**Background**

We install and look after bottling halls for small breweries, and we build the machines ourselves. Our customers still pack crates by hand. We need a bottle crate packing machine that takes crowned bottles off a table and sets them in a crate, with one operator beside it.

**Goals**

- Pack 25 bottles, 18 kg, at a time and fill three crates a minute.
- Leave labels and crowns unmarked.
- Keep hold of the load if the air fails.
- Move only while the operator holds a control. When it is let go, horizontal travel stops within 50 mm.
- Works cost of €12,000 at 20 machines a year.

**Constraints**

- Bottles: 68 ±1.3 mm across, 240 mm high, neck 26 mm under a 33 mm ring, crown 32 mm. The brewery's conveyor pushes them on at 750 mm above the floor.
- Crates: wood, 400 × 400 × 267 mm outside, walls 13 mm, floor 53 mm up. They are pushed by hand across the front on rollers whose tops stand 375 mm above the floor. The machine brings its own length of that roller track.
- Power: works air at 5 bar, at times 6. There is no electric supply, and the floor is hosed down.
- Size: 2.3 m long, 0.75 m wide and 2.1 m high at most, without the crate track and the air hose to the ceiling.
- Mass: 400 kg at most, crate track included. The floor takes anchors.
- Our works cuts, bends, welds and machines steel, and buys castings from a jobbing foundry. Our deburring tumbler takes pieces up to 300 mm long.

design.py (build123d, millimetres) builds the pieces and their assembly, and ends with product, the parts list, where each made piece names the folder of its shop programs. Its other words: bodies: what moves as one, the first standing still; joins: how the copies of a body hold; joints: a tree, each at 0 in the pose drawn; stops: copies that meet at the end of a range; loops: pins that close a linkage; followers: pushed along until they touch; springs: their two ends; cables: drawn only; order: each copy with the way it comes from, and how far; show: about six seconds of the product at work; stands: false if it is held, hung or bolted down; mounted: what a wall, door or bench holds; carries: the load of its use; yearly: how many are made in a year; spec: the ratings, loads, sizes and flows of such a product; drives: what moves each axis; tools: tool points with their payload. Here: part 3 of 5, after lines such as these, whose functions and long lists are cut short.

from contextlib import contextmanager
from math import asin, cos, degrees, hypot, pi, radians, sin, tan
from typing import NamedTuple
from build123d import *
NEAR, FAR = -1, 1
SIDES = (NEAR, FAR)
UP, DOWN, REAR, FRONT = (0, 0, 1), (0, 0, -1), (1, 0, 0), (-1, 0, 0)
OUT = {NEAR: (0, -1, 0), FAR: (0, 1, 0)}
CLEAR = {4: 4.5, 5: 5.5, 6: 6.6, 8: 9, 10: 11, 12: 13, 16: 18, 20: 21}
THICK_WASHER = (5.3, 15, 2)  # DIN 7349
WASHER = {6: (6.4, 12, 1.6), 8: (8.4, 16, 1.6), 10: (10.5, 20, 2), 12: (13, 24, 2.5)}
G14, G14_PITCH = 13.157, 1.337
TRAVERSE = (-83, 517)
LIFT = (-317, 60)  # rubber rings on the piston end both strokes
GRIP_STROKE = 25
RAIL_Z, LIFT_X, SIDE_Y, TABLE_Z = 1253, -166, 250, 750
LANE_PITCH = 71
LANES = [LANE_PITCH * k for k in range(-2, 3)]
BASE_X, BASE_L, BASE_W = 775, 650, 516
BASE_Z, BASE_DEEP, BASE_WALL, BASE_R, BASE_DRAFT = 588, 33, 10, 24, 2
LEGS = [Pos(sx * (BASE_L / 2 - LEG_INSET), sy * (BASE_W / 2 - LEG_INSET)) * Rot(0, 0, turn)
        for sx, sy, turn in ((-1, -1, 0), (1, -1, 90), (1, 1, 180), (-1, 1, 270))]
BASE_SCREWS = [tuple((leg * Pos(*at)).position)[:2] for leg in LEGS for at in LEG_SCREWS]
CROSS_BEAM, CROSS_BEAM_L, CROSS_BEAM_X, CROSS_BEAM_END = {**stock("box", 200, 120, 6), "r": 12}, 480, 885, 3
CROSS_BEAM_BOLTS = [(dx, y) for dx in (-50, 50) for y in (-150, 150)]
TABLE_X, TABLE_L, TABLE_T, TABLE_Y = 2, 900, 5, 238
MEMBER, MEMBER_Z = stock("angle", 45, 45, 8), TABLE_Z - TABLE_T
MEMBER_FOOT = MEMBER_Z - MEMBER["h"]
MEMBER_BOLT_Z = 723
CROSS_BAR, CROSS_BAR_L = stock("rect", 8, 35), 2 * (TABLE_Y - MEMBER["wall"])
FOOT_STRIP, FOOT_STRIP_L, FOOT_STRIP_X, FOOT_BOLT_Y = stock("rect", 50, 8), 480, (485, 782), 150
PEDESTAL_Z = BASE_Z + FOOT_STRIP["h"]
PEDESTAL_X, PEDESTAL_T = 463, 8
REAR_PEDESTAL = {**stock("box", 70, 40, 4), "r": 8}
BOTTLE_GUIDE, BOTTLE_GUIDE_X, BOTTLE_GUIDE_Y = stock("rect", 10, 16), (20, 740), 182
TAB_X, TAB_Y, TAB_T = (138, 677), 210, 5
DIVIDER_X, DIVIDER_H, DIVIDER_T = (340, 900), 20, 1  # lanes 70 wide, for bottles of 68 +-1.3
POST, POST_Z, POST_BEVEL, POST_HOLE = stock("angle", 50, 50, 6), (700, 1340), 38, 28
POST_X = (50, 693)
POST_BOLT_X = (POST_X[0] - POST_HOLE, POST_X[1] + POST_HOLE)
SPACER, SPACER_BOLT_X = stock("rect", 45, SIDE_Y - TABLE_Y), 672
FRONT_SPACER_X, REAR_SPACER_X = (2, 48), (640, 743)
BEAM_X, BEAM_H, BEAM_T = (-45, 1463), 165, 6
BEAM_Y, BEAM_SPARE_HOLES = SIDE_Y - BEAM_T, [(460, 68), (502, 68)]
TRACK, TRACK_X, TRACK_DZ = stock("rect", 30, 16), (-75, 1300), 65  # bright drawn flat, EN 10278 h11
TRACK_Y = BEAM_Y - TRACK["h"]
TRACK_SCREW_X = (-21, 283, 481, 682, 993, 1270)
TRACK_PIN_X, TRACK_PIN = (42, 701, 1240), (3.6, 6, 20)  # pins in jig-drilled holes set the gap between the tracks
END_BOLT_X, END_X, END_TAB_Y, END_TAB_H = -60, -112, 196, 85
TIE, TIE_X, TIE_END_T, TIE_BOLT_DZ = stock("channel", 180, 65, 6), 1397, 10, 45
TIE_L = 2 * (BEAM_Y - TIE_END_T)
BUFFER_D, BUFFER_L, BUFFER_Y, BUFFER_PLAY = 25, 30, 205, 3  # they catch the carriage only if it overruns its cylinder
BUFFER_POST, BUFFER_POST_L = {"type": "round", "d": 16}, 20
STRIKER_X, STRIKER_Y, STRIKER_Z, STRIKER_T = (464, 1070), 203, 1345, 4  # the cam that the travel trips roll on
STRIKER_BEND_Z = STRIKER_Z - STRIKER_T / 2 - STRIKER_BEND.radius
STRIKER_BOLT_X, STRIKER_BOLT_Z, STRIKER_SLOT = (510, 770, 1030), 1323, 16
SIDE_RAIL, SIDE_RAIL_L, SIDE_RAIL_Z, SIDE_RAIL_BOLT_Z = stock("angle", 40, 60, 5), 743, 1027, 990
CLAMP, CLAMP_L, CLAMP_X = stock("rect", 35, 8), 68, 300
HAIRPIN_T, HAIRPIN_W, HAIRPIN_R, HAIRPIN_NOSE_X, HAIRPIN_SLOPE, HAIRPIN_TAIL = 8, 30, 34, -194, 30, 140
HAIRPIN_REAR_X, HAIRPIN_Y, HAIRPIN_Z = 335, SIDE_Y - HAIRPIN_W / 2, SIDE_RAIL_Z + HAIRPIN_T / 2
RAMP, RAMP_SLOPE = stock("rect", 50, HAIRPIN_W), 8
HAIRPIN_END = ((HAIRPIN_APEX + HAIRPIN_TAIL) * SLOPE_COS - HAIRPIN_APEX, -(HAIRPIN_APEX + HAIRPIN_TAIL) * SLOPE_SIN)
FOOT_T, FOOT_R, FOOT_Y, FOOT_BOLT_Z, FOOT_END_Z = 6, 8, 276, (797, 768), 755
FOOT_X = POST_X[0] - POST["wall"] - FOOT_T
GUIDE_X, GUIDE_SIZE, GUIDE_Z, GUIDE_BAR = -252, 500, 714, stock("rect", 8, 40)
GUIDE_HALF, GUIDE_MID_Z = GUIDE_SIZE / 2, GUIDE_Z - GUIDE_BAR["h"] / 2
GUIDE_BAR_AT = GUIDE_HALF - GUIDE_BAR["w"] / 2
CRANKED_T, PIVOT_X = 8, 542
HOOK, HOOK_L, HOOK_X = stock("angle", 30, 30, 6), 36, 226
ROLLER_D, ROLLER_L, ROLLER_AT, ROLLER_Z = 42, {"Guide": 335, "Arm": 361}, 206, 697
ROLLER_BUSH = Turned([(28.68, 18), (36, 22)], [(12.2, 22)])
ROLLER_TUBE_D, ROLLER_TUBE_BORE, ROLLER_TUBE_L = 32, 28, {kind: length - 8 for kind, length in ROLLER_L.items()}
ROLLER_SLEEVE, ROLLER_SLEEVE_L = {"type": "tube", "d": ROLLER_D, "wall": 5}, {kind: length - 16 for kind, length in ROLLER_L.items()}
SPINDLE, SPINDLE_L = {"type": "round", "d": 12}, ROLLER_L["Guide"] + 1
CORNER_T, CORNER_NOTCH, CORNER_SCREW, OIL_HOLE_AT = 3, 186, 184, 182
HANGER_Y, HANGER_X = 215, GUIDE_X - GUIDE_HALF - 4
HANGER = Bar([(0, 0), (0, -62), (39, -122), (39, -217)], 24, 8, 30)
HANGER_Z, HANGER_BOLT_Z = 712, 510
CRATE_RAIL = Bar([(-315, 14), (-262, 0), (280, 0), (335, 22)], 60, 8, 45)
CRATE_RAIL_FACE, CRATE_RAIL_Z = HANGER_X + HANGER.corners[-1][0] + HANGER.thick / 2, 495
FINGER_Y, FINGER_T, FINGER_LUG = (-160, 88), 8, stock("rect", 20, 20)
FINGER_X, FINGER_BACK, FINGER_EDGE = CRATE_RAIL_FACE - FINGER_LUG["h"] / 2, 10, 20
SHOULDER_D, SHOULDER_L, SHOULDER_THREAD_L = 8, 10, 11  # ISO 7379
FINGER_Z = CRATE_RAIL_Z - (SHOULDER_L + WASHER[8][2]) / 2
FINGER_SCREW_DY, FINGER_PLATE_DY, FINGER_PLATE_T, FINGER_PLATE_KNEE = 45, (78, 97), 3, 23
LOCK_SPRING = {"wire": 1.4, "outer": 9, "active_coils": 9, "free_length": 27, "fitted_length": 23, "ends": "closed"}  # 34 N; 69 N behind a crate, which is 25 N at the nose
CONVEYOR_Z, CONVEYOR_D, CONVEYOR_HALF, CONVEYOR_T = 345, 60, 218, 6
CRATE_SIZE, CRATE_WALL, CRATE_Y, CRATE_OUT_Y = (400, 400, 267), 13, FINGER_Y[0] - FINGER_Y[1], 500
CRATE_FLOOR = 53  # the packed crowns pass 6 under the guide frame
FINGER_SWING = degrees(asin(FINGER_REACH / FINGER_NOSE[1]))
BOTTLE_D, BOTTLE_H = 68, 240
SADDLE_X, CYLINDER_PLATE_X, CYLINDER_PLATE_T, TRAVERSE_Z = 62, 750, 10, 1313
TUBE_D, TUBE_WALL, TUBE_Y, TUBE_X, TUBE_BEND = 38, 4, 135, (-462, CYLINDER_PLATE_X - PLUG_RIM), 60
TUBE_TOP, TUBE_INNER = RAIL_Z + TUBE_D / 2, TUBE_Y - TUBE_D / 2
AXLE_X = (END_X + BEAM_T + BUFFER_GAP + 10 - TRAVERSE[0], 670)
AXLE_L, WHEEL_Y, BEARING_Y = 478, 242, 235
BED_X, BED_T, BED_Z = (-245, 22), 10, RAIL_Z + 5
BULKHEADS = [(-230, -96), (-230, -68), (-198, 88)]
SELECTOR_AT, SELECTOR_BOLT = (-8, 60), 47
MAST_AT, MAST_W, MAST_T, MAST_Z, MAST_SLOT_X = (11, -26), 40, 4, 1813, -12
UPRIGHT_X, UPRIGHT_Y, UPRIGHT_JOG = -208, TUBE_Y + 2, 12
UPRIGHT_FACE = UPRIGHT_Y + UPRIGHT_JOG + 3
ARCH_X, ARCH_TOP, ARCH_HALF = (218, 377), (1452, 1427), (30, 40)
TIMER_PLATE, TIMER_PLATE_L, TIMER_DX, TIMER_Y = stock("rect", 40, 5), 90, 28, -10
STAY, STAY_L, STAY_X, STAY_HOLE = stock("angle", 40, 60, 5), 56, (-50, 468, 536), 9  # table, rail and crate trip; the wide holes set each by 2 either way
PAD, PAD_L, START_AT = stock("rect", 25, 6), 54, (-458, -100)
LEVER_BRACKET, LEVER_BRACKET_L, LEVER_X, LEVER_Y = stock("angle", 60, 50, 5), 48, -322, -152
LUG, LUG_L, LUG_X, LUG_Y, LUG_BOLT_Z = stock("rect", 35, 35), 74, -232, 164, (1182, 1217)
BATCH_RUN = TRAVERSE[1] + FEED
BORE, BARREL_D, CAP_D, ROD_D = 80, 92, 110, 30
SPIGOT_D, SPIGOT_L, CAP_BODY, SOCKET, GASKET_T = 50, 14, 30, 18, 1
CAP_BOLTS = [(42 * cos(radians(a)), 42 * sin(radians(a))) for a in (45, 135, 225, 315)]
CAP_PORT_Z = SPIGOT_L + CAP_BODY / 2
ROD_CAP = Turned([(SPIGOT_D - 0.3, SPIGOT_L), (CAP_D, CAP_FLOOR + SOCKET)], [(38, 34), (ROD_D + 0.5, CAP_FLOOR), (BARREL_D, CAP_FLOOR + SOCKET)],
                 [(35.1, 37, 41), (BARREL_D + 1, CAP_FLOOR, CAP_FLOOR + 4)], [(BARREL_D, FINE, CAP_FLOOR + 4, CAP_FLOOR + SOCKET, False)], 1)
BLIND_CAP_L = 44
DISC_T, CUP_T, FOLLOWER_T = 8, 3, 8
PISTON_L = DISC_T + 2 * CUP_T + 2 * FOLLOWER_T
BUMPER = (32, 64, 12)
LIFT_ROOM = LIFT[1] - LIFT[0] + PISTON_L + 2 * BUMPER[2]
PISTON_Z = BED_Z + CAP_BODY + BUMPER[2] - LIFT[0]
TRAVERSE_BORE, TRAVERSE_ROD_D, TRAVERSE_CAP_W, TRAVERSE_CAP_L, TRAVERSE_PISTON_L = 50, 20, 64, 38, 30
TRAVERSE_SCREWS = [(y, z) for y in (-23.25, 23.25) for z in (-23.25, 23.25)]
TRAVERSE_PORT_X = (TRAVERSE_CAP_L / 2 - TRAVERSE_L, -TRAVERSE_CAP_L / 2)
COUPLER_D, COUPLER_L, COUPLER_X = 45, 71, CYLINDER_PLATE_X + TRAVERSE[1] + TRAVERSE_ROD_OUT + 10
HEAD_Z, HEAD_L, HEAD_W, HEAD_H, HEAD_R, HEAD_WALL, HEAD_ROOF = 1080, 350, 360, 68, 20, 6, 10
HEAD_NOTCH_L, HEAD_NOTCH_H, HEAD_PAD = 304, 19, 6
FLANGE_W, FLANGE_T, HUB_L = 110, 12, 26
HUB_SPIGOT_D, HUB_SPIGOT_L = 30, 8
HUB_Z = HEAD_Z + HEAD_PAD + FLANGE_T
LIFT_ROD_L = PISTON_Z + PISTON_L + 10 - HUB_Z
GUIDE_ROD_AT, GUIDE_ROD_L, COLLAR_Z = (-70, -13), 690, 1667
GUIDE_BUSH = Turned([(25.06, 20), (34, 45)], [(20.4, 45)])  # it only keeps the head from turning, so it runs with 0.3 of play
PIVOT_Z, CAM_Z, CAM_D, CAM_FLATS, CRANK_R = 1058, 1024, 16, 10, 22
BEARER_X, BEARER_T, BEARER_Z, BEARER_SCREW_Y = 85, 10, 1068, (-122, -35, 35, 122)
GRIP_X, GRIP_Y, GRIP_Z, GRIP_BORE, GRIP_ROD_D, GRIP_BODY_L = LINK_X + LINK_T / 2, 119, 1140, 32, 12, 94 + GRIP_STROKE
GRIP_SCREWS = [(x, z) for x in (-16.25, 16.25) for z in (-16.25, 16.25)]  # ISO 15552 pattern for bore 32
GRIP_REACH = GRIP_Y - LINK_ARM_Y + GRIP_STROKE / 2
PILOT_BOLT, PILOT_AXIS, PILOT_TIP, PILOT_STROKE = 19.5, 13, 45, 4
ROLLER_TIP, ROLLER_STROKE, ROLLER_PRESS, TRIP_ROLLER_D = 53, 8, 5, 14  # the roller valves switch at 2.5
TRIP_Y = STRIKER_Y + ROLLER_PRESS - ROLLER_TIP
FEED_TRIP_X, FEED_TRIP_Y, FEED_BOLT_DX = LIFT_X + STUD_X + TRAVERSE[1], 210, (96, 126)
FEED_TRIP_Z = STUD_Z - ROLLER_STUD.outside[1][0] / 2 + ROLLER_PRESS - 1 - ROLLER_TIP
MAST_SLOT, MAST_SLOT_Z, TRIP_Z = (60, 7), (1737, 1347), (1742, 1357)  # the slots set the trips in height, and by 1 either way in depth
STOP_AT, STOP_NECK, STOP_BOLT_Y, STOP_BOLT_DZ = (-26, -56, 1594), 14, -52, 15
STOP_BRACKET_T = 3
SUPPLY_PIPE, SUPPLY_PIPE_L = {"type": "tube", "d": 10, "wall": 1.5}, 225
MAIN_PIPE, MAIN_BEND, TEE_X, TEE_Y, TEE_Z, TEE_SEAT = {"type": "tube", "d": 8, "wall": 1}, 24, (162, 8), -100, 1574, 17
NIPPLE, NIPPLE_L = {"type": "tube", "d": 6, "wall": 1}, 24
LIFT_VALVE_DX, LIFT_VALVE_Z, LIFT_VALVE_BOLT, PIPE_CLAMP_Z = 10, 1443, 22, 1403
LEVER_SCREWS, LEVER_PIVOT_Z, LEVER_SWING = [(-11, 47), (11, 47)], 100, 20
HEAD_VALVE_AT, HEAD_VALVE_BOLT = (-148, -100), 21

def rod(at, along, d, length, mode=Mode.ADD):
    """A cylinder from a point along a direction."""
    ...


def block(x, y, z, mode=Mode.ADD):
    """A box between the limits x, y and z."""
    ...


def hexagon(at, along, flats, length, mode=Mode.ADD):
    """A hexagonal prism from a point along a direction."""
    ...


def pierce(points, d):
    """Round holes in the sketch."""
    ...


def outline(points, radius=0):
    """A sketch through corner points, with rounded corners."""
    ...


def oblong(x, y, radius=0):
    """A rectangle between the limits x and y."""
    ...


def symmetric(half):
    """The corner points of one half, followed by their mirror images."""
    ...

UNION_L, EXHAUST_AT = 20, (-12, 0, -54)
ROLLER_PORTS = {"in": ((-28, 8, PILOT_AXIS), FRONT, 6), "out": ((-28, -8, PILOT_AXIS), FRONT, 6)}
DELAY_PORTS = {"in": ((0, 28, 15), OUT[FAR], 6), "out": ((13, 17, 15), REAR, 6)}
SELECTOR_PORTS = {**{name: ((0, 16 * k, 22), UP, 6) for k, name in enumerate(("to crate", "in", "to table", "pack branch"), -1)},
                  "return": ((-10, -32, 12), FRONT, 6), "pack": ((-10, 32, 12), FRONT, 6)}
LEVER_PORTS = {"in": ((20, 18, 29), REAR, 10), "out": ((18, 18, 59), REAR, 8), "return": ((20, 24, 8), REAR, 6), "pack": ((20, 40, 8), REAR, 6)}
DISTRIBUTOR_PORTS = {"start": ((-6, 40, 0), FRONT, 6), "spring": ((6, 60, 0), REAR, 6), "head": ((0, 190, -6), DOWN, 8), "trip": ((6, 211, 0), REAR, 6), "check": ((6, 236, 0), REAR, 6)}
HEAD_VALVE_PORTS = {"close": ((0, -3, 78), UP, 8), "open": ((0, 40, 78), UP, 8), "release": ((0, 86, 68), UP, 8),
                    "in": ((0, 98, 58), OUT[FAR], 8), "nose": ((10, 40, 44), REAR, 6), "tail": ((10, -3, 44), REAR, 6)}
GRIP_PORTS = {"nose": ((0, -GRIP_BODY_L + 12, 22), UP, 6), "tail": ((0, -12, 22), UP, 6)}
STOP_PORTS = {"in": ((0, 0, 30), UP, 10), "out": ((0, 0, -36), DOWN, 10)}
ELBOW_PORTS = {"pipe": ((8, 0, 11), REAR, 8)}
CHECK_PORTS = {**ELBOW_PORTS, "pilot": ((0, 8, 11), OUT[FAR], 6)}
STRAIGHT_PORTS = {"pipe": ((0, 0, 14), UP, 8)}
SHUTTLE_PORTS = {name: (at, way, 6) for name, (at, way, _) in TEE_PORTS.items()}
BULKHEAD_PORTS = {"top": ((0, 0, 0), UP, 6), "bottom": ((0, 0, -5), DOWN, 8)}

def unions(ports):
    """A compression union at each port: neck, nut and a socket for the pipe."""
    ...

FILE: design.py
def make_lever_valve():
    """The back face lies on Y = 0; the lever swings in a slot on top of the column."""
    reach = 30
    swing = radians(LEVER_SWING)
    with BuildPart() as part:
        block((-20, 20), (0, 36), (0, 44))
        block((-20, 20), (36, 48), (0, 16))
        rod((0, 18, 44), UP, 24, 74)
        rod((-30, 18, 59), REAR, 18, 48)
        rod((-8, 38, 44), UP, 20, 50)
        rod((-8, 38, 86), OUT[FAR], 20, 20)
        block((8, 26), (14, 22), (84, 90))
        unions(LEVER_PORTS)
        hexagon((-30, 18, 59), REAR, 10, 5, Mode.SUBTRACT)
        with BuildSketch(Plane((0, 18, LEVER_PIVOT_Z), x_dir=REAR, z_dir=OUT[NEAR])):
            Circle(6.1)
            add(outline(symmetric([(4.5 * cos(swing), -4.5 * sin(swing)), (4.5 * cos(swing) + reach * sin(swing), reach * cos(swing) - 4.5 * sin(swing))])))
        extrude(amount=4.6, both=True, mode=Mode.SUBTRACT)
        rod((0, 9, LEVER_PIVOT_Z), OUT[FAR], 5.1, 18, Mode.SUBTRACT)
        rod((0, 36, 32), OUT[NEAR], G14, 12, Mode.SUBTRACT)
        for x, y in LEVER_SCREWS:
            rod((x, y - LEVER_BRACKET["wall"], 0), UP, 5, 10, Mode.SUBTRACT)
    return part.part


def make_valve_lever():
    with BuildPart() as part:
        rod((0, -4.5, 0), OUT[FAR], 12, 9)
        rod((0, -8.9, 0), OUT[FAR], 5, 17.8)
        rod((0, 0, 0), UP, 8.9, 68)
        rod((0, 0, 68), UP, 8, 12)
    return part.part


def make_ball_knob():
    with BuildPart() as part:
        with Locations((0, 0, 12)):
            Sphere(14)
        split(bisect_by=Plane.XY)
        rod((0, 0, 0), UP, 8, 15, Mode.SUBTRACT)
    return part.part


def make_distributor():
    with BuildPart() as part:
        rod((0, -10, 0), OUT[FAR], G14, 10)
        hexagon((0, 0, 0), OUT[FAR], 19, 26)
        rod((0, 26, 0), OUT[FAR], 15, 230)
        for y in (156, 211):
            hexagon((0, y, 3), UP, 13, 18)
        unions(DISTRIBUTOR_PORTS)
    return part.part


def make_stop_valve():
    with BuildPart() as part:
        rod((0, 0, -20), UP, 26, 40)
        hexagon((0, 0, 20), UP, 22, 10)
        hexagon((0, 0, -20), DOWN, 22, 16)
        rod((0, 0, 0), OUT[NEAR], 30, STOP_NECK)
        rod((0, -STOP_NECK, 0), OUT[NEAR], 20, 20)
        hexagon((0, -STOP_NECK - 20, 0), OUT[NEAR], 17, 24)
        unions(STOP_PORTS)
        rod((0, -20, 0), OUT[NEAR], 8.1, 40, Mode.SUBTRACT)
        rod((0, -19.9, 0), OUT[NEAR], 12.1, 5.2, Mode.SUBTRACT)
    return part.part


def make_stop_valve_stem():
    with BuildPart() as part:
        rod((0, -20, 0), OUT[NEAR], 12, 5)
        rod((0, -20, 0), OUT[NEAR], 8, 62)
        block((-2.75, 2.75), (-90, -82), (-2.75, 2.75))
        rod((0, -90, 0), OUT[NEAR], 5, 7)
    return part.part


def make_handwheel():
    with BuildPart() as part:
        rod((0, 0, 0), UP, 14, 8)
        with Locations((0, 0, 4)):
            Torus(24, 3.5)
            with PolarLocations(25, 6):
                Sphere(5)
        for k in range(3):
            rod((0, 0, 4), (cos(k * 2 * pi / 3 + pi / 6), sin(k * 2 * pi / 3 + pi / 6), 0), 5, 24)
        block((-2.8, 2.8), (-2.8, 2.8), (0, 8), Mode.SUBTRACT)
    return part.part


def make_hose_tail():
    with BuildPart() as part:
        hexagon((0, 0, 0), UP, 17, 12)
        rod((0, 0, 12), UP, 20, 10)
        rod((0, 0, 0), UP, 8, 22, Mode.SUBTRACT)
        rod((0, 0, 0), UP, SUPPLY_PIPE["d"], 8, Mode.SUBTRACT)
    return part.part


def make_elbow():
    with BuildPart() as part:
        rod((0, 0, -9), UP, G14, 11)
        rod((0, 0, 2), UP, 18, 18)
        fillet(part.edges().sort_by(Axis.Z)[-1], 5)
        unions(ELBOW_PORTS)
        rod((0, 0, -9), UP, 7, 24, Mode.SUBTRACT)
        rod((0, 0, 11), REAR, 6, 28, Mode.SUBTRACT)
    return part.part


def make_throttle_elbow():
    with BuildPart() as part:
        add(make_elbow())
        rod((0, 0, 20), UP, 6, 3)
    return part.part


def make_throttle_union():
    with BuildPart() as part:
        rod((0, 0, -9), UP, G14, 11)
        hexagon((0, 0, 2), UP, 17, 12)
        rod((0, 0, 8), OUT[FAR], 6, 14)
        unions(STRAIGHT_PORTS)
        rod((0, 0, -9), UP, 6, 40, Mode.SUBTRACT)
    return part.part


def make_check_elbow():
    with BuildPart() as part:
        add(make_elbow())
        unions({"pilot": CHECK_PORTS["pilot"]})
    return part.part


def make_tee(ports):
    with BuildPart() as part:
        Box(12, 12, 12)
        unions(ports)
    return part.part


def make_shuttle_valve():
    with BuildPart() as part:
        Box(22, 16, 16)
        unions(SHUTTLE_PORTS)
    return part.part


def make_bulkhead_union():
    with BuildPart() as part:
        hexagon((0, 0, 0), UP, 17, 5)
        rod((0, 0, 0), DOWN, 12, 12)
        rod((0, 0, 0), DOWN, 8, UNION_L + 5)
        unions({"top": BULKHEAD_PORTS["top"]})
    return part.part


def make_pipe_clamp():
    with BuildPart() as part:
        block((-22, 22), (-10, 10), (0, 12))
        rod((0, 0, 0), UP, 6, 12, Mode.SUBTRACT)
        for s in SIDES:
            rod((s * 14, -10, 6), OUT[FAR], 6.4, 20, Mode.SUBTRACT)
    return part.part


def make_head_valve():
    with BuildPart() as part:
        extrude(oblong((-13, 13), (-29, 29), 5), 6)
        block((-10, 10), (-13, 13), (6, 38))
        rod((0, -16, 58), OUT[FAR], 22, 114)
        rod((0, -16, 58), OUT[NEAR], 15, 44)
        for y in (-3, 40):
            rod((0, y, 38), UP, 23, 40)
        block((-9, 9), (-3, 40), (40, 76))
        for z in (46, 70):
            hexagon((-9, 18, z), FRONT, 13, 9)
            rod((-18, 18, z), FRONT, 6, 5)
        unions(HEAD_VALVE_PORTS)
        for s in SIDES:
            rod((0, s * HEAD_VALVE_BOLT, 0), UP, CLEAR[6], 6, Mode.SUBTRACT)
    return part.part


def make_grip_cylinder():
    """The rear face lies on Y = 0 and the rod leaves toward -Y."""
    with BuildPart() as part:
        for y in (0, GRIP_BODY_L - 24):
            with BuildSketch(Plane.XZ.offset(y)):
                RectangleRounded(45, 45, 6)
            extrude(amount=24)
        rod((0, 0, 0), OUT[NEAR], 38, GRIP_BODY_L)
        rod((0, -GRIP_BODY_L, 0), OUT[NEAR], 30, 18)
        for x, z in GRIP_SCREWS:
            rod((x, -24, z), OUT[NEAR], 6, GRIP_BODY_L - 48)
            rod((x, 0, z), OUT[NEAR], 6, 14, Mode.SUBTRACT)
        unions(GRIP_PORTS)
        rod((0, -40, 0), OUT[NEAR], GRIP_BORE, 20 + GRIP_STROKE, Mode.SUBTRACT)
        rod((0, -40, 0), OUT[NEAR], GRIP_ROD_D + 0.1, GRIP_BODY_L, Mode.SUBTRACT)
    return part.part


def make_grip_rod():
    """Piston, rod and DIN 71752 clevis 8 x 16, run out."""
    with BuildPart() as part:
        rod((0, -40 - GRIP_STROKE, 0), OUT[NEAR], GRIP_BORE - 0.1, 20)
        rod((0, -40 - GRIP_STROKE, 0), OUT[NEAR], GRIP_ROD_D, GRIP_REACH - 60 - GRIP_STROKE)
        with BuildSketch(Plane.YZ):
            add(oblong((-GRIP_REACH - 10, -GRIP_REACH + 32), (-8, 8), 4))
            pierce([(-GRIP_REACH, 0)], 8.2)
        extrude(amount=8, both=True)
        block((-4, 4), (-GRIP_REACH - 10, -GRIP_REACH + 16), (-8, 8), Mode.SUBTRACT)
    return part.part

# ---------------------------------------------------------------- Conveyor rollers, crate and bottles

def make_conveyor_roller():
    with BuildPart() as part:
        Cylinder(CONVEYOR_D / 2, 2 * CONVEYOR_HALF - 16)
        fillet(part.edges().filter_by(GeomType.CIRCLE), 4)
        Cylinder(7.55, 2 * CONVEYOR_HALF, mode=Mode.SUBTRACT)
    return part.part


def make_conveyor_spindle():
    with BuildPart() as part:
        Cylinder(7.5, 2 * CONVEYOR_HALF)
        Cylinder(6, 2 * CONVEYOR_HALF + 42)
        with Locations(*[(0, 0, s * (CONVEYOR_HALF - 3.9)) for s in SIDES]):
            Cylinder(12, 7.8)
    return part.part


def make_crate():
    length, width, high = CRATE_SIZE
    with BuildPart() as part:
        with BuildSketch():
            RectangleRounded(length, width, 4)
            Rectangle(length - 2 * CRATE_WALL, width - 2 * CRATE_WALL, mode=Mode.SUBTRACT)
        extrude(amount=high)
        with BuildSketch(Plane.XY.offset(CRATE_FLOOR)):
            Rectangle(length - CRATE_WALL, width - CRATE_WALL)
        extrude(amount=-CRATE_WALL)
        for plane in (Plane.XZ, Plane.YZ):
            with BuildSketch(plane):
                add(oblong((-56, 56), (high - 66, high - 36), 10))
            extrude(amount=width, both=True, mode=Mode.SUBTRACT)
    return part.part


def make_bottle():
    r = BOTTLE_D / 2
    neck = [(radius, BOTTLE_H - down) for radius, down in ((13, 27), (13, 17), (16.5, 15), (16.5, 10), (13.5, 7), (16, 6), (15, 0), (0, 0))]
    with BuildPart() as part:
        with BuildSketch(Plane.XZ):
            with BuildLine():
                Polyline(*neck, (0, 0), (r - 4, 0), (r, 4), (r, 110))
                Spline((r, 110), (24, 163), neck[0], tangents=((0, 1), (-0.1, 1)))
            make_face()
        revolve(axis=Axis.Z)
    return part.part


# ---------------------------------------------------------------- Places, joins and joints, in the order of assembly

PLACES, BODIES, JOINS, JOINTS, STOPS, LOOPS, FOLLOWERS, SPRINGS = {}, {"frame": []}, [], [], [], [], [], []
ABOVE = [0, 0, 650]  # from there a piece is lowered between the others
ORDER = [[]]  # the steps, and above them those of each group that is being built aside


def on(at, z=UP, x=None):
    """A place by its origin and the directions of its Z and X."""
    return Location(Plane(Vector(at), x_dir=x, z_dir=z))


def lengthwise(x, y, z, side, thick):
    """The place of a plate that stands along the machine, with its inner face y from the middle."""
    return on((x, y + thick if side == FAR else -y, z), OUT[NEAR], REAR)


def crosswise(x, y, z):
    """The place of a plate that stands across the machine, with its front face at x."""
    return on((x, y, z), REAR, OUT[FAR])


def put(piece, places, way=UP, body="frame", travel=60, beyond=None, **joins):
    """Puts copies of a piece in place, coming from that way and from beyond it; each further keyword is a join and names the copies joined."""
    names = []
    for place in places if isinstance(places, list) else [places]:
        PLACES.setdefault(piece, []).append(place)
        names.append(f"{piece}-{len(PLACES[piece])}")
    BODIES.setdefault(body, []).extend(names)
    moves = {"path": [list(Vector(way) * travel), beyond]} if beyond else {"from": way, "travel": travel}
    ORDER[-1].append({"put": names, **(moves if ORDER[-1] else {})})
    for kind, others in joins.items():
        JOINS.extend([name, other, kind] for name in names for other in ([others] if isinstance(others, str) else others))
    return names[:] if isinstance(places, list) else names[0]


def along_with(piece, places, body, **joins):
    """The moving part of a bought unit, which goes in with the step before."""
    names = put(piece, places, body=body, **joins)
    step = ORDER[-1].pop()
    ORDER[-1][-1]["put"].extend(step["put"])
    return names


def fasten(piece, points, way, body="frame", travel=None, beyond=None):
    """Screws, nuts or washers that bear at these points and go on from that way."""
    length = piece.partition("x")[2]
    return put(piece, [on(at, way) for at in points], way, body, travel or (int(length) + 1 if length.isdigit() else 25), beyond)


@contextmanager
def group(name, way=UP, travel=60, path=None):
    """What is put inside is built aside, then brought in as one."""
    ORDER.append([])
    yield
    steps = ORDER.pop()
    ORDER[-1] += [{"group": name, "steps": steps}, {"put": ["@" + name], **({"path": path} if path else {"from": way, "travel": travel})}]


def joint(name, kind, parent, at, axis, moves=None, **more):
    JOINTS.append({"name": name, "type": kind, "on": parent, "moves": moves or name, "at": list(at), "axis": list(axis), **more})


def stop(name, at, *between):
    STOPS.append({"joint": name, "at": at, "between": between})


def roller(kind, name, parent, middle, axis):
    """A rubber-covered tube on two bushes."""
    middle, axis = Vector(middle), Vector(axis)
    tube = put(f"{kind} roller tube", on(middle - axis * ROLLER_TUBE_L[kind] / 2, axis), body=name)
    put(f"{kind} roller sleeve", on(middle - axis * ROLLER_SLEEVE_L[kind] / 2, UP, axis), axis, name, ROLLER_L[kind], glue=tube)
    for s in SIDES:
        put("Roller bush", on(middle + axis * s * (ROLLER_L[kind] / 2 - ROLLER_BUSH.outside[-1][1]), axis * s), axis * s, name, press=tube)
    joint(name, "hinge", parent, middle, axis)


def pilot_valve(name, place, striker=None, travel=20):
    """A plunger valve on the carriage, worked by a striker or by hand."""
    valve = put("Pilot valve", place, place.z_axis.direction, "carriage", travel, ABOVE)
    plunger = along_with("Pilot plunger", place, name)
    joint(name, "slide", "carriage", (place * Pos(PILOT_TIP, 0, PILOT_AXIS)).position, -place.x_axis.direction, range=[0, PILOT_STROKE])
    for end in (0, PILOT_STROKE):
        stop(name, end, plunger, valve)
    if striker:
        FOLLOWERS.append({"joint": name, "between": [plunger, striker], "toward": -1})
    return [(place * Pos(0, s * PILOT_BOLT, 5)).position for s in SIDES]


def roller_valve(name, place, body, striker, pressed=0):
    """A roller valve, drawn pressed by that much; its striker passes across it, so nothing runs onto the plunger."""
    valve = put("Roller valve", place, place.z_axis.direction, body, 20, ABOVE)
    plunger = along_with("Roller plunger", place * Pos(-pressed, 0, 0), name)
    ends = [-pressed, ROLLER_STROKE - pressed]
    joint(name, "slide", body, (place * Pos(20, 0, PILOT_AXIS)).position, -place.x_axis.direction, range=ends)
    for end in ends:
        stop(name, end, plunger, valve)
    FOLLOWERS.append({"joint": name, "between": [plunger, striker], "toward": -1})
    return [(place * Pos(0, s * PILOT_BOLT, 5)).position for s in SIDES]


def on_nipple(piece, valve, port, stem=None):
    """A tee or shuttle valve on a nipple in a valve's port: by its left end, with the stem that way, or else by its stem."""
    name, _, count = valve.rpartition("-")
    place = PLACES[name][int(count) - 1] * on(*port[:2])
    way = place.z_axis.direction
    socket = place.position + way * (UNION_L - 8)
    nipple = put("Nipple", on(socket, stem or REAR, way), way, "carriage", 10, ABOVE, crimp=valve)
    middle = socket + way * (NIPPLE_L + TEE_SEAT)
    put(piece, on(middle, -Vector(stem), way) if stem else on(middle, way, REAR), way, "carriage", 10, ABOVE, crimp=nipple)


def crate_finger(name, y, rail):
    """A sprung finger under the crate rail: it presses the crate on the rear guide, and its nose is a detent for the crate's corner."""
    pivot, back, face = Vector(FINGER_X, y, FINGER_Z), Vector(FINGER_X + FINGER_BACK, y + FINGER_SCREW_DY, FINGER_Z), CRATE_RAIL_FACE - FINGER_PLATE_T
    seat = back - Vector(LOCK_SPRING["fitted_length"], 0, 0)
    put("Finger lug", on((FINGER_X, y, CRATE_RAIL_Z), REAR, UP), FRONT, weld=rail)
    fasten("Washer M8", [(FINGER_X, y, CRATE_RAIL_Z)], DOWN)
    put("Crate finger", Pos(pivot - Vector(0, 0, FINGER_T / 2)), DOWN, name)
    fasten("Shoulder screw", [(FINGER_X, y, CRATE_RAIL_Z - SHOULDER_L)], DOWN)
    spring = put("Lock spring", on(seat, REAR), FRONT)
    bracket = put("Finger plate", crosswise(face, seat.Y, FINGER_Z), FRONT)
    fasten("Button screw M5x10", [(face, y + dy, HANGER_BOLT_Z) for dy in FINGER_PLATE_DY], FRONT)
    screw, = fasten("Button screw M5x35", [seat - Vector(FINGER_PLATE_T, 0, 0)], FRONT, name)  # with thread lock; it guides the spring, and its head stops the finger
    joint(name, "hinge", "frame", pivot, UP, range=[0, FINGER_SWING], holds_by="load")
    stop(name, 0, screw, bracket)
    SPRINGS.append({"copy": spring, "from": ["frame", list(seat)], "to": [name, list(back)]})


joint("traverse", "slide", "frame", (AXLE_X[0], 0, RAIL_Z), REAR, "carriage", range=TRAVERSE, after={"batch": BATCH_RUN})
joint("lift", "slide", "carriage", (LIFT_X, 0, RAIL_Z), UP, "head", range=LIFT,
      after={"batch": BATCH_RUN, "traverse": TRAVERSE[0], "near finger": FINGER_SWING, "crate": -CRATE_Y})
joint("grip", "slide", "head", (LIFT_X + GRIP_X, 0, GRIP_Z), OUT[FAR], "link", range=[0, GRIP_STROKE])


def build_base():
    put("Leg", [Pos(BASE_X, 0, 0) * leg for leg in LEGS])
    with group("base top"):
        put("Base top", Pos(BASE_X, 0, BASE_Z))
        level = BASE_Z - BASE_WALL - CROSS_BEAM["h"] / 2
        with group("cross beam", DOWN):
            beam = put("Cross beam", on((CROSS_BEAM_X, -CROSS_BEAM_L / 2, level), UP, OUT[FAR]))
            for s in SIDES:
                put("Cross beam end", on((CROSS_BEAM_X, s * CROSS_BEAM_L / 2, level), OUT[s], REAR), OUT[s], weld=beam)
        fasten("Bolt M6x16", [(CROSS_BEAM_X + dx, y, BASE_Z) for dx, y in CROSS_BEAM_BOLTS], UP)
    fasten("Sunk screw M10x50", [(BASE_X + x, y, BASE_Z) for x, y in BASE_SCREWS], UP)


def build_table():
    with group("table frame"):  # stitched fillet welds
        strips = put("Foot strip", [on((x, -FOOT_STRIP_L / 2, BASE_Z + FOOT_STRIP["h"] / 2), UP, OUT[FAR]) for x in FOOT_STRIP_X])
        front = put("Front pedestal", crosswise(PEDESTAL_X, 0, PEDESTAL_Z), travel=160, weld=strips[0])
        rear = put("Rear pedestal", [on((FOOT_STRIP_X[1], s * (TABLE_Y - REAR_PEDESTAL["w"] / 2), PEDESTAL_Z), REAR, UP) for s in SIDES], travel=160, weld=strips[1])
        level = MEMBER_FOOT + CROSS_BAR["h"] / 2
        bar = put("Cross bar", on((FOOT_STRIP_X[1], -CROSS_BAR_L / 2, level), UP, OUT[FAR]), weld=rear)
        members = [put("Side member near", on((TABLE_X + TABLE_L, -TABLE_Y, MEMBER_Z), DOWN, FRONT), weld=[front, bar, rear[0]]),
                   put("Side member far", on((TABLE_X, TABLE_Y, MEMBER_Z), DOWN, REAR), weld=[front, bar, rear[1]])]
        put("Cross bar", on((TABLE_X + CROSS_BAR["w"] / 2, -CROSS_BAR_L / 2, level), UP, OUT[FAR]), FRONT, weld=members)
        for s, member in zip(SIDES, members):
            put("Hook", on((HOOK_X + (s == FAR) * HOOK_L, s * (SIDE_Y + 1 + HOOK["wall"]), MEMBER_FOOT - HOOK["wall"]), UP, (-s, 0, 0)), OUT[s], weld=member)
    fasten("Bolt M10x20", [(x, s * FOOT_BOLT_Y, PEDESTAL_Z) for x in FOOT_STRIP_X for s in SIDES], UP)


def build_table_top():
    with group("table top", path=[[0, 0, 10], [1000, 0, 0]]):  # TIG tacks
        table = put("Table plate", Pos(TABLE_X, 0, MEMBER_Z))
        put("Lane divider", [on((0, y + (LANE_PITCH + DIVIDER_T) / 2, TABLE_Z), OUT[NEAR], REAR) for y in LANES[:-1]], weld=table)
    for s, side in zip(SIDES, ("near", "far")):
        with group(f"{side} bottle guide", path=[[0, 0, 10], [1000, 0, 0]]):
            guide = put("Bottle guide", Pos(BOTTLE_GUIDE_X[0], s * BOTTLE_GUIDE_Y, TABLE_Z + BOTTLE_GUIDE["h"] / 2))
            put("Guide tab", [Pos(x, s * TAB_Y, TABLE_Z) for x in TAB_X], OUT[s], weld=guide)
    fasten("Bolt M8x20", [(x, s * TAB_Y, TABLE_Z + TAB_T) for x in TAB_X for s in SIDES], UP)


def build_guide_frame():
    with group("guide frame", FRONT, 650):  # butt and fillet welds
        sides = put("Guide side bar", [Pos(GUIDE_X - GUIDE_HALF, s * GUIDE_BAR_AT, GUIDE_MID_Z) for s in SIDES])
        put("Guide end bar", [on((GUIDE_X + s * GUIDE_BAR_AT, GUIDE_BAR["w"] - GUIDE_HALF, GUIDE_MID_Z), UP, OUT[FAR]) for s in SIDES], weld=sides)
        for s, bar in zip(SIDES, sides):
            put("Cranked arm", lengthwise(PIVOT_X, SIDE_Y - CRANKED_T, MEMBER_BOLT_Z, s, CRANKED_T), REAR, weld=bar)
    for s in SIDES:
        for y in (TABLE_Y, TABLE_Y + WASHER[10][2]):
            put("Washer M10", on((PIVOT_X, s * y, MEMBER_BOLT_Z), OUT[s]))
        fasten("Bolt M10x35", [(PIVOT_X, s * (TABLE_Y - MEMBER["wall"]), MEMBER_BOLT_Z)], OUT[-s], travel=80, beyond=ABOVE)
        put("Wing nut M10", on((PIVOT_X, s * SIDE_Y, MEMBER_BOLT_Z), OUT[s], (1, 0, -2)), OUT[s])
    put("Hanger", [on((HANGER_X, s * HANGER_Y, HANGER_Z), OUT[NEAR], REAR) for s in SIDES], FRONT)
    fasten("Bolt M10x30", [(GUIDE_X - GUIDE_HALF + GUIDE_BAR["w"], s * HANGER_Y, GUIDE_MID_Z) for s in SIDES], REAR)
    fasten("Nut M10", [(HANGER_X - HANGER.thick / 2, s * HANGER_Y, GUIDE_MID_Z) for s in SIDES], FRONT)
    with group("crate rail", DOWN, 80):
        rail = put("Crate rail", on((CRATE_RAIL_FACE + CRATE_RAIL.thick / 2, 0, CRATE_RAIL_Z + CRATE_RAIL.wide / 2), UP, OUT[FAR]))
        for name, y in zip(("near finger", "far finger"), FINGER_Y):
            crate_finger(name, y, rail)
    fasten("Bolt M8x16", [(CRATE_RAIL_FACE - HANGER.thick, s * HANGER_Y, HANGER_BOLT_Z) for s in SIDES], FRONT)
    with group("guide rollers"):
        quarters = [Pos(GUIDE_X, 0, 0) * Rot(0, 0, 90 * k) for k in range(4)]
        put("Corner bracket", [quarter * Pos(GUIDE_HALF, GUIDE_HALF, GUIDE_Z) for quarter in quarters])
        for quarter, side in zip(quarters, ("rear", "far", "front", "near")):
            middle, axis = (quarter * Pos(ROLLER_AT, 0, ROLLER_Z)).position, quarter.y_axis.direction
            with group(f"{side} roller"):
                roller("Guide", f"{side} guide roller", "frame", middle, axis)
                put("Guide spindle", on(middle - axis * SPINDLE_L / 2, UP, axis), axis, travel=SPINDLE_L + 10)
            for s in SIDES:
                fasten("Bolt M6x12", [middle + axis * s * (SPINDLE_L / 2 + CORNER_T)], axis * s)
    fasten("Button screw M4x12", [(quarter * Pos(GUIDE_BAR_AT, y, GUIDE_Z + CORNER_T)).position for quarter in quarters for y in (-CORNER_SCREW, CORNER_SCREW, GUIDE_BAR_AT)], UP)


def build_gantry():
    outer = SIDE_Y + POST["wall"]
    for s, side in zip(SIDES, ("near", "far")):
        inward, level = OUT[-s], (s * (TABLE_Y + SPACER["h"] / 2), MEMBER_BOLT_Z)
        fasten("Bolt M10x40", [(x, s * (TABLE_Y - MEMBER["wall"]), MEMBER_BOLT_Z) for x in POST_BOLT_X], inward, travel=80, beyond=ABOVE)
        fasten("Bolt M10x30", [(SPACER_BOLT_X, s * (TABLE_Y - MEMBER["wall"]), MEMBER_BOLT_Z)], inward, travel=80, beyond=ABOVE)
        put("Front spacer", on((FRONT_SPACER_X[0], *level), OUT[s], REAR), OUT[s])
        put("Rear spacer", on((REAR_SPACER_X[0], *level), OUT[s], REAR), OUT[s])
        fasten("Nut M10", [(SPACER_BOLT_X, s * SIDE_Y, MEMBER_BOLT_Z)], OUT[s])
        put(f"Front post {side}", on((POST_X[0], s * SIDE_Y, POST_Z[s == FAR]), OUT[s], (0, 0, -s)), OUT[s])
        put(f"Rear post {side}", on((POST_X[1], s * SIDE_Y, POST_Z[s == NEAR]), OUT[s], (0, 0, s)), OUT[s])
        put(f"Side rail {side}", on(((s == NEAR) * SIDE_RAIL_L, s * SIDE_Y, SIDE_RAIL_Z), DOWN, (s, 0, 0)), inward)
        fasten("Bolt M10x25", [(x, s * (SIDE_Y - SIDE_RAIL["wall"]), SIDE_RAIL_BOLT_Z) for x in POST_BOLT_X], inward)
        levels = [RAIL_Z + k * TRACK_DZ for k in SIDES]
        with group(f"{side} beam", UP, 200):
            beam = put("Beam", lengthwise(0, BEAM_Y, RAIL_Z, s, BEAM_T))
            for z in levels:
                track = put("Track", on((TRACK_X[0], s * (BEAM_Y - TRACK["h"] / 2), z), inward, REAR), inward)
                put("Track pin", [on((x, s * (SIDE_Y - 0.5), z), inward) for x in TRACK_PIN_X], OUT[s], travel=25, press=[beam, track])
            fasten("Button screw M8x20", [(x, s * SIDE_Y, z) for x in TRACK_SCREW_X for z in levels], OUT[s])
        fasten("Sunk screw M10x40", [(x, s * TRACK_Y, z) for x in POST_BOLT_X for z in levels], inward)
        fasten("Nut M10", [(x, s * outer, z) for x in POST_BOLT_X for z in (MEMBER_BOLT_Z, SIDE_RAIL_BOLT_Z, *levels)], OUT[s])
        with group(f"{side} hairpin", path=[[0, 0, 75], [-100, 0, 0], [0, -s * 20, 0], [-500, 0, 0]]):  # butt and fillet welds
            hairpin = put("Hairpin", on((HAIRPIN_NOSE_X, s * HAIRPIN_Y, HAIRPIN_Z), OUT[NEAR], REAR))
            put("Rail ramp", on((HAIRPIN_REAR_X + RAMP["w"] / 2, s * HAIRPIN_Y, SIDE_RAIL_Z), OUT[NEAR], UP), REAR, weld=hairpin)
            tail = Pos(HAIRPIN_NOSE_X + HAIRPIN_END[0], s * HAIRPIN_Y, HAIRPIN_Z + HAIRPIN_END[1]) * Rot(0, HAIRPIN_SLOPE, 0)
            put(f"Hairpin foot {side}", tail * Pos(0, 0, -FOOT_T / 2), OUT[s], weld=hairpin)
            put("Rail clamp", on((CLAMP_X, s * (SIDE_Y + CLAMP["h"] / 2), SIDE_RAIL_Z + HAIRPIN_T), OUT[s], DOWN), OUT[s], weld=hairpin)
        fasten("Bolt M8x30", [(CLAMP_X, s * (SIDE_Y - SIDE_RAIL["wall"]), SIDE_RAIL_BOLT_Z)], inward, travel=80, beyond=ABOVE)
        fasten("Nut M8", [(CLAMP_X, s * (SIDE_Y + CLAMP["h"]), SIDE_RAIL_BOLT_Z)], OUT[s])
        fasten("Bolt M6x20", [(POST_X[0], s * FOOT_Y, z) for z in FOOT_BOLT_Z], REAR)
        fasten("Nut M6", [(FOOT_X, s * FOOT_Y, z) for z in FOOT_BOLT_Z], FRONT, travel=10)


def weld_carriage():
    def weld(piece, places, way, to, travel=60):
        return put(piece, places, way, "carriage", travel, weld=to)
    tube = put("Carriage tube", Pos(0, 0, RAIL_Z), body="carriage")
    weld("Tube plug", [on((CYLINDER_PLATE_X, s * TUBE_Y, RAIL_Z), FRONT) for s in SIDES], REAR, tube)
    axles = weld("Axle", [on((x, -AXLE_L / 2, RAIL_Z), OUT[FAR]) for x in AXLE_X], OUT[NEAR], tube, AXLE_L)
    bed = weld("Bed plate", Pos(LIFT_X, 0, BED_Z - BED_T), UP, tube)
    weld("Saddle", crosswise(SADDLE_X, 0, TRAVERSE_Z), UP, tube)
    weld("Mast", on((MAST_AT[0] - 2 * MAST_T, MAST_AT[1], BED_Z), OUT[NEAR], REAR), UP, bed)
    for s, piece in zip(SIDES, ("Valve upright", "Pipe upright")):
        weld(piece, on((UPRIGHT_X, s * UPRIGHT_Y, TUBE_TOP), (s, 0, 0), OUT[s]), UP, tube)
    for x, piece in zip(ARCH_X, ("Valve arch", "Timer arch")):
        arch_copy = weld(piece, crosswise(x, 0, RAIL_Z), UP, tube)
    weld("Timer plate", Pos(ARCH_X[1] - TIMER_PLATE_L / 2, TIMER_Y, ARCH_TOP[1] + 3 + TIMER_PLATE["h"] / 2), UP, arch_copy)
    weld("Valve stay", [on((x + STAY_L / 2, TUBE_Y - STAY["wall"] / 2, TUBE_TOP + STAY["h"]), DOWN, FRONT) for x in STAY_X], UP, tube)
    weld("Valve pad", Pos(START_AT[0] - PAD_L / 2, START_AT[1], TUBE_TOP + PAD["h"] / 2), UP, tube)
    weld("Lever bracket", Pos(LEVER_X - LEVER_BRACKET_L / 2, LEVER_Y, TUBE_TOP), UP, tube)
    weld("Arm lug", [on((LUG_X, s * (LUG_Y - LUG["h"] / 2), RAIL_Z - TUBE_D / 2), OUT[s], DOWN) for s in SIDES], DOWN, tube)
    return axles


def build_carriage():
    with group("carriage", FRONT, 1300):
        for x, axle, end in zip(AXLE_X, weld_carriage(), ("front", "rear")):
            for s, side in zip(SIDES, ("near", "far")):
                name, seat = f"{end} {side} wheel", on((x, s * BEARING_Y, RAIL_Z), OUT[-s])
                with group(name, OUT[s]):
                    wheel = put("Wheel", on((x, s * WHEEL_Y, RAIL_Z), OUT[-s]), body=name)
                    put("Bearing outer ring", seat, OUT[s], name, press=wheel)
                    along_with("Bearing inner ring", seat, "carriage", press=axle)
                    put("Bore circlip", on(seat.position, OUT[s]), OUT[s], name, snap=wheel)
                put("Shaft circlip", on(seat.position, OUT[s]), OUT[s], "carriage", snap=axle)
                joint(name, "hinge", "carriage", seat.position, OUT[FAR])
        for s in SIDES:
            fasten("Bolt M10x55", [(LUG_X, s * (LUG_Y - LUG["h"]), z) for z in LUG_BOLT_Z], OUT[-s], "carriage", beyond=[-300, 0, 0])
    for s, side in zip(SIDES, ("near", "far")):
        with group(f"{side} end piece", FRONT, 150):
            end = put("End piece", on((BEAM_X[0], s * SIDE_Y, RAIL_Z), OUT[-s], REAR))
            put("Buffer post", Pos(END_X + BEAM_T, s * BUFFER_Y, RAIL_Z), REAR, weld=end)
            fasten("Buffer", [(END_X + BEAM_T + BUFFER_POST_L, s * BUFFER_Y, RAIL_Z)], REAR)
        fasten("Sunk screw M8x30", [(END_BOLT_X, s * TRACK_Y, RAIL_Z + k * TRACK_DZ) for k in SIDES], OUT[-s])
        fasten("Nut M8", [(END_BOLT_X, s * SIDE_Y, RAIL_Z + k * TRACK_DZ) for k in SIDES], OUT[s])


def build_traverse():
    body, face = "carriage", Pos(CYLINDER_PLATE_X, 0, TRAVERSE_Z)
    with group("traverse cylinder", path=[[0, 0, 30], [1450, 0, 0]]):
        case = put("Traverse barrel", face, body=body)
        ram = along_with("Traverse rod", face * Pos(TRAVERSE[1], 0, 0), "frame")
        for piece, x in zip(("Throttle elbow", "Throttle union"), TRAVERSE_PORT_X):
            put(piece, face * Pos(x, 0, TRAVERSE_CAP_W / 2) * Rot(0, 0, 35), UP, body)
        put("Cylinder plate", crosswise(CYLINDER_PLATE_X, 0, TRAVERSE_Z), REAR, body, 620)
        fasten("Bolt M8x20", [(CYLINDER_PLATE_X + CYLINDER_PLATE_T, y, TRAVERSE_Z + z) for y, z in TRAVERSE_SCREWS], REAR, body)
    for end in TRAVERSE:
        stop("traverse", end, ram, case)
    fasten("Bolt M10x25", [(CYLINDER_PLATE_X + CYLINDER_PLATE_T, s * TUBE_Y, RAIL_Z) for s in SIDES], REAR, body)
    put("Thin nut M16x1.5", on((COUPLER_X, 0, TRAVERSE_Z), FRONT), REAR)
    put("Rod coupler", on((COUPLER_X, 0, TRAVERSE_Z), REAR), REAR)
    put("Thin nut M16x1.5", on((TIE_X, 0, TRAVERSE_Z), FRONT), REAR)
    with group("rear tie", REAR, 130):
        tie = put("Rear tie", on((TIE_X, -TIE_L / 2, RAIL_Z), REAR, OUT[FAR]))
        for s in SIDES:
            put("Tie end", lengthwise(TIE_X, TIE_L / 2, RAIL_Z, s, TIE_END_T), OUT[s], weld=tie)
    for s in SIDES:
        fasten("Bolt M10x16", [(TIE_X + TIE["h"] / 2, s * SIDE_Y, RAIL_Z + k * TIE_BOLT_DZ) for k in SIDES], OUT[s])
    fasten("Thin nut M16x1.5", [(TIE_X + TIE["wall"], 0, TRAVERSE_Z)], REAR)
    put("Striker", on((0, TRACK_Y, STRIKER_BEND_Z), OUT[NEAR], REAR))
    for piece, y in (("Washer M6", TRACK_Y - STRIKER_T), ("Bolt M6x16", TRACK_Y - STRIKER_T - WASHER[6][2])):
        fasten(piece, [(x, y, STRIKER_BOLT_Z) for x in STRIKER_BOLT_X], OUT[NEAR], travel=40, beyond=ABOVE)


def build_valves():
    body = "carriage"
    put("Selector valve", Pos(*SELECTOR_AT, BED_Z), UP, body, 650)
    fasten("Button screw M4x12", [(SELECTOR_AT[0], SELECTOR_AT[1] + s * SELECTOR_BOLT, BED_Z + 4) for s in SIDES], UP, body, 650)
    for name, z in zip(("top trip", "bottom trip"), TRIP_Z):
        feet = pilot_valve(name, on((MAST_SLOT_X, MAST_AT[1], z), OUT[FAR], FRONT), "Trip collar-1", 60)
        fasten("Thick washer", [foot - Vector(0, 5 + MAST_T, 0) for foot in feet], OUT[NEAR], body, 60, ABOVE)
        fasten("Bolt M5x16", [foot - Vector(0, 5 + MAST_T + THICK_WASHER[2], 0) for foot in feet], OUT[NEAR], body, 60, ABOVE)
        fasten("Nut M5", feet, OUT[FAR], body)
    for name, x in zip(("table trip", "rail trip", "crate trip"), STAY_X):
        feet = roller_valve(name, on((x, TRIP_Y, STRIKER_Z - PILOT_AXIS), UP, OUT[FAR]), body, "Striker-1", ROLLER_PRESS * (x > STRIKER_X[0]))
        fasten("Bolt M5x20", feet, UP, body)
        for piece, down in (("Thick washer", 0), ("Nut M5", THICK_WASHER[2])):
            fasten(piece, [foot - Vector(0, 0, 5 + STAY["wall"] + down) for foot in feet], DOWN, body)
    seat = Vector(FEED_TRIP_X, FEED_TRIP_Y, FEED_TRIP_Z)
    with group("feed trip", path=[[0, -40, 0], [700, 0, 0]]):
        put("Feed stay", Pos(seat))
        fasten("Bolt M5x10", roller_valve("feed trip", on(seat, OUT[NEAR], UP), "frame", "Roller stud-2"), OUT[NEAR])
    fasten("Bolt M6x12", [(FEED_TRIP_X + dx, SIDE_Y, FEED_TRIP_Z) for dx in FEED_BOLT_DX], OUT[FAR])
    fasten("Bolt M5x10", pilot_valve("start button", on((*START_AT, TUBE_TOP + PAD["h"]), UP, OUT[NEAR])), UP, body)
    put("Lift valve", Pos(UPRIGHT_X + LIFT_VALVE_DX, -UPRIGHT_FACE, LIFT_VALVE_Z), OUT[NEAR], body)
    fasten("Bolt M6x16", [(UPRIGHT_X, 6 - UPRIGHT_FACE, LIFT_VALVE_Z + s * LIFT_VALVE_BOLT) for s in SIDES], OUT[FAR], body)
    put("Pipe clamp", on((UPRIGHT_X, UPRIGHT_FACE, PIPE_CLAMP_Z), OUT[FAR], REAR), OUT[FAR], body)
    fasten("Bolt M6x16", [(UPRIGHT_X, UPRIGHT_FACE - 6, PIPE_CLAMP_Z)], OUT[NEAR], body)
    put("Traverse valve", Pos(ARCH_X[0], 0, ARCH_TOP[0] - 3), REAR, body, 55, [0, -400, 0])
    fasten("Bolt M8x16", [(ARCH_X[0], 0, ARCH_TOP[0] + 3)], UP, body)
    feet = [Vector(ARCH_X[1] + s * TIMER_DX, TIMER_Y, ARCH_TOP[1] + 3) for s in SIDES]
    for piece, foot in zip(("Reducing valve", "Delay valve"), feet):
        put(piece, Pos(foot + Vector(0, 0, TIMER_PLATE["h"])), UP, body)
    fasten("Bolt M6x12", feet, DOWN, body)
    seat = Vector(LEVER_X, LEVER_Y + LEVER_BRACKET["wall"], TUBE_TOP + LEVER_BRACKET["wall"])
    pivot = seat + Vector(0, 18, LEVER_PIVOT_Z)
    valve = put("Lever valve", Pos(seat), UP, body)
    lever = along_with("Valve lever", Pos(pivot), "stop lever")
    put("Ball knob", Pos(pivot + Vector(0, 0, 68)), UP, "stop lever")
    joint("stop lever", "hinge", body, pivot, OUT[NEAR], range=[-LEVER_SWING, LEVER_SWING], holds_by="hand")
    for end in (-LEVER_SWING, LEVER_SWING):
        stop("stop lever", end, lever, valve)
    fasten("Bolt M5x12", [(LEVER_X + x, LEVER_Y + y, TUBE_TOP) for x, y in LEVER_SCREWS], DOWN, body, 60, [-300, 0, 0])
    put("Distributor", Pos(seat + Vector(0, 36, 32)), OUT[FAR], body)
    x, y, z = STOP_AT
    with group("stop valve", OUT[NEAR]):
        valve = put("Stop valve", Pos(STOP_AT), body=body)
        stem = along_with("Stop valve stem", Pos(STOP_AT), "handwheel")
        put("Stop valve bracket", on((x, y - STOP_NECK, z), OUT[NEAR], REAR), OUT[NEAR], body, 120)
        fasten("Thin nut M20x1.5", [(x, y - STOP_NECK - STOP_BRACKET_T, z)], OUT[NEAR], body, 90)
        put("Handwheel", on((x, y - 82, z), OUT[NEAR], UP), OUT[NEAR], "handwheel")
        fasten("Nut M5", [(x, y - 90, z)], OUT[NEAR], "handwheel")
        joint("handwheel", "hinge", body, STOP_AT, OUT[NEAR], holds_by=[valve, stem])  # the stem also rises on its thread
    fasten("Bolt M5x16", [(MAST_AT[0] + STOP_BRACKET_T, STOP_BOLT_Y, z + s * STOP_BOLT_DZ) for s in SIDES], REAR, body)
    fasten("Nut M5", [(MAST_AT[0] - MAST_T, STOP_BOLT_Y, z + s * STOP_BOLT_DZ) for s in SIDES], FRONT, body, 10)
    socket = z + STOP_PORTS["in"][0][2] + UNION_L - 8
    riser = put("Supply pipe", on((x, y, socket), REAR, UP), UP, body, crimp=valve)
    put("Hose tail", Pos(x, y, socket + SUPPLY_PIPE_L - 8), UP, body, crimp=riser)
    with group("main pipes", path=[[12, 0, 0], [0, -25, 0], [320, 0, 0], ABOVE]):
        riser = put("Riser pipe", Pos(), body=body, crimp="Lever valve-1")
        tee = put("Tee", Pos(TEE_X[0], TEE_Y, TEE_Z), UP, body, crimp=riser)
        link = put("Link pipe", Pos(TEE_X[1] + TEE_SEAT, TEE_Y, TEE_Z), FRONT, body, crimp=tee)
        put("Reducing tee", on((TEE_X[1], TEE_Y, TEE_Z), FRONT, UP), FRONT, body, crimp=link)
    on_nipple("Shuttle valve", "Delay valve-1", DELAY_PORTS["out"], UP)
    on_nipple("Shuttle valve", "Selector valve-1", SELECTOR_PORTS["in"])
    on_nipple("Pilot tee", "Roller valve-2", ROLLER_PORTS["out"])
    put("Bulkhead union", [Pos(*at, BED_Z) for at in BULKHEADS], UP, body, 30)

def build_lift():
    def at(z):
        return Pos(LIFT_X, 0, z) * Rot(0, 0, 90)
    body, foot, floor = "carriage", BED_Z - SPIGOT_L, BED_Z + CAP_BODY
    with group("lift cylinder", UP, 750):
        cap = put("Rod cap", at(foot), body=body)
        put("Rod seal", at(foot + sum(ROD_CAP.grooves[0][1:]) / 2), DOWN, body, snap=cap)  # sprung into its groove and squeezed 15%
        put("Rod bush", at(foot + 4), DOWN, body, press=cap)
        put("Wiper", at(foot), DOWN, body, press=cap)
        put("Cap gasket", at(floor), UP, body)
        put("Lift barrel", at(floor + GASKET_T), UP, body)
        with group("lift piston", UP, LIFT_ROD_L + LIFT_ROOM):
            put("Lift rod", at(HUB_Z), body="head")
            follower = put("Follower", at(PISTON_Z), UP, "head")
            lower = put("Piston bumper", at(PISTON_Z - BUMPER[2]), DOWN, "head", LIFT_ROD_L, glue=follower)
            put("Piston cup", at(PISTON_Z + FOLLOWER_T + CUP_T) * Rot(180, 0, 0), UP, "head")
            put("Piston disc", at(PISTON_Z + FOLLOWER_T + CUP_T), UP, "head")
            put("Piston cup", at(PISTON_Z + FOLLOWER_T + CUP_T + DISC_T), UP, "head")
            follower = put("Follower", at(PISTON_Z + PISTON_L - FOLLOWER_T), UP, "head")
            put("Piston nut", at(PISTON_Z + PISTON_L), UP, "head")
            upper = put("Piston bumper", at(PISTON_Z + PISTON_L), UP, "head", glue=follower)
        put("Cap gasket", at(floor + LIFT_ROOM - GASKET_T), UP, body)
        top = at(floor + LIFT_ROOM - SOCKET)
        with group("lift blind end"):
            blind = put("Blind cap", top, body=body)
            put("Lifting eye", top * Rot(0, 0, 65) * crosswise(CAP_D / 2, 0, 2), FRONT, body, weld=blind)
            put("Reducing elbow", top * Pos(0, 0, BLIND_CAP_L) * Rot(0, 0, 190), UP, body)
        put("Check elbow", at(foot) * on((CAP_D / 2, 0, CAP_PORT_Z), REAR, UP), OUT[FAR], body)
    stop("lift", LIFT[0], lower, cap)  # the bottles hang 3 above the crate's floor, and the head's steel stays 22 above their crowns
    stop("lift", LIFT[1], upper, blind)
    fasten("Bolt M8x20", [(LIFT_X + x, y, BED_Z - BED_T) for x, y in CAP_BOLTS], DOWN, "carriage")
    put("Guide bush", Pos(*GUIDE_ROD_AT, BED_Z - GUIDE_BUSH.outside[0][1]), UP, "carriage", press="Bed plate-1")
    put("Thin nut M20x1.5", Pos(LIFT_X, 0, HUB_Z + HUB_L), DOWN, "head")
    with group("head flange", DOWN):
        flange = put("Head flange", Pos(LIFT_X, 0, HEAD_Z + HEAD_PAD), body="head")
        put("Flange hub", Pos(LIFT_X, 0, HUB_Z - HUB_SPIGOT_L), UP, "head", weld=flange)


def bearing_bar(x):
    bar = put("Bearing bar", crosswise(LIFT_X + x, 0, BEARER_Z), body="head")
    put("Cam bush", [crosswise(LIFT_X + x, y, CAM_Z) for y in LANES], REAR, "head", press=bar)
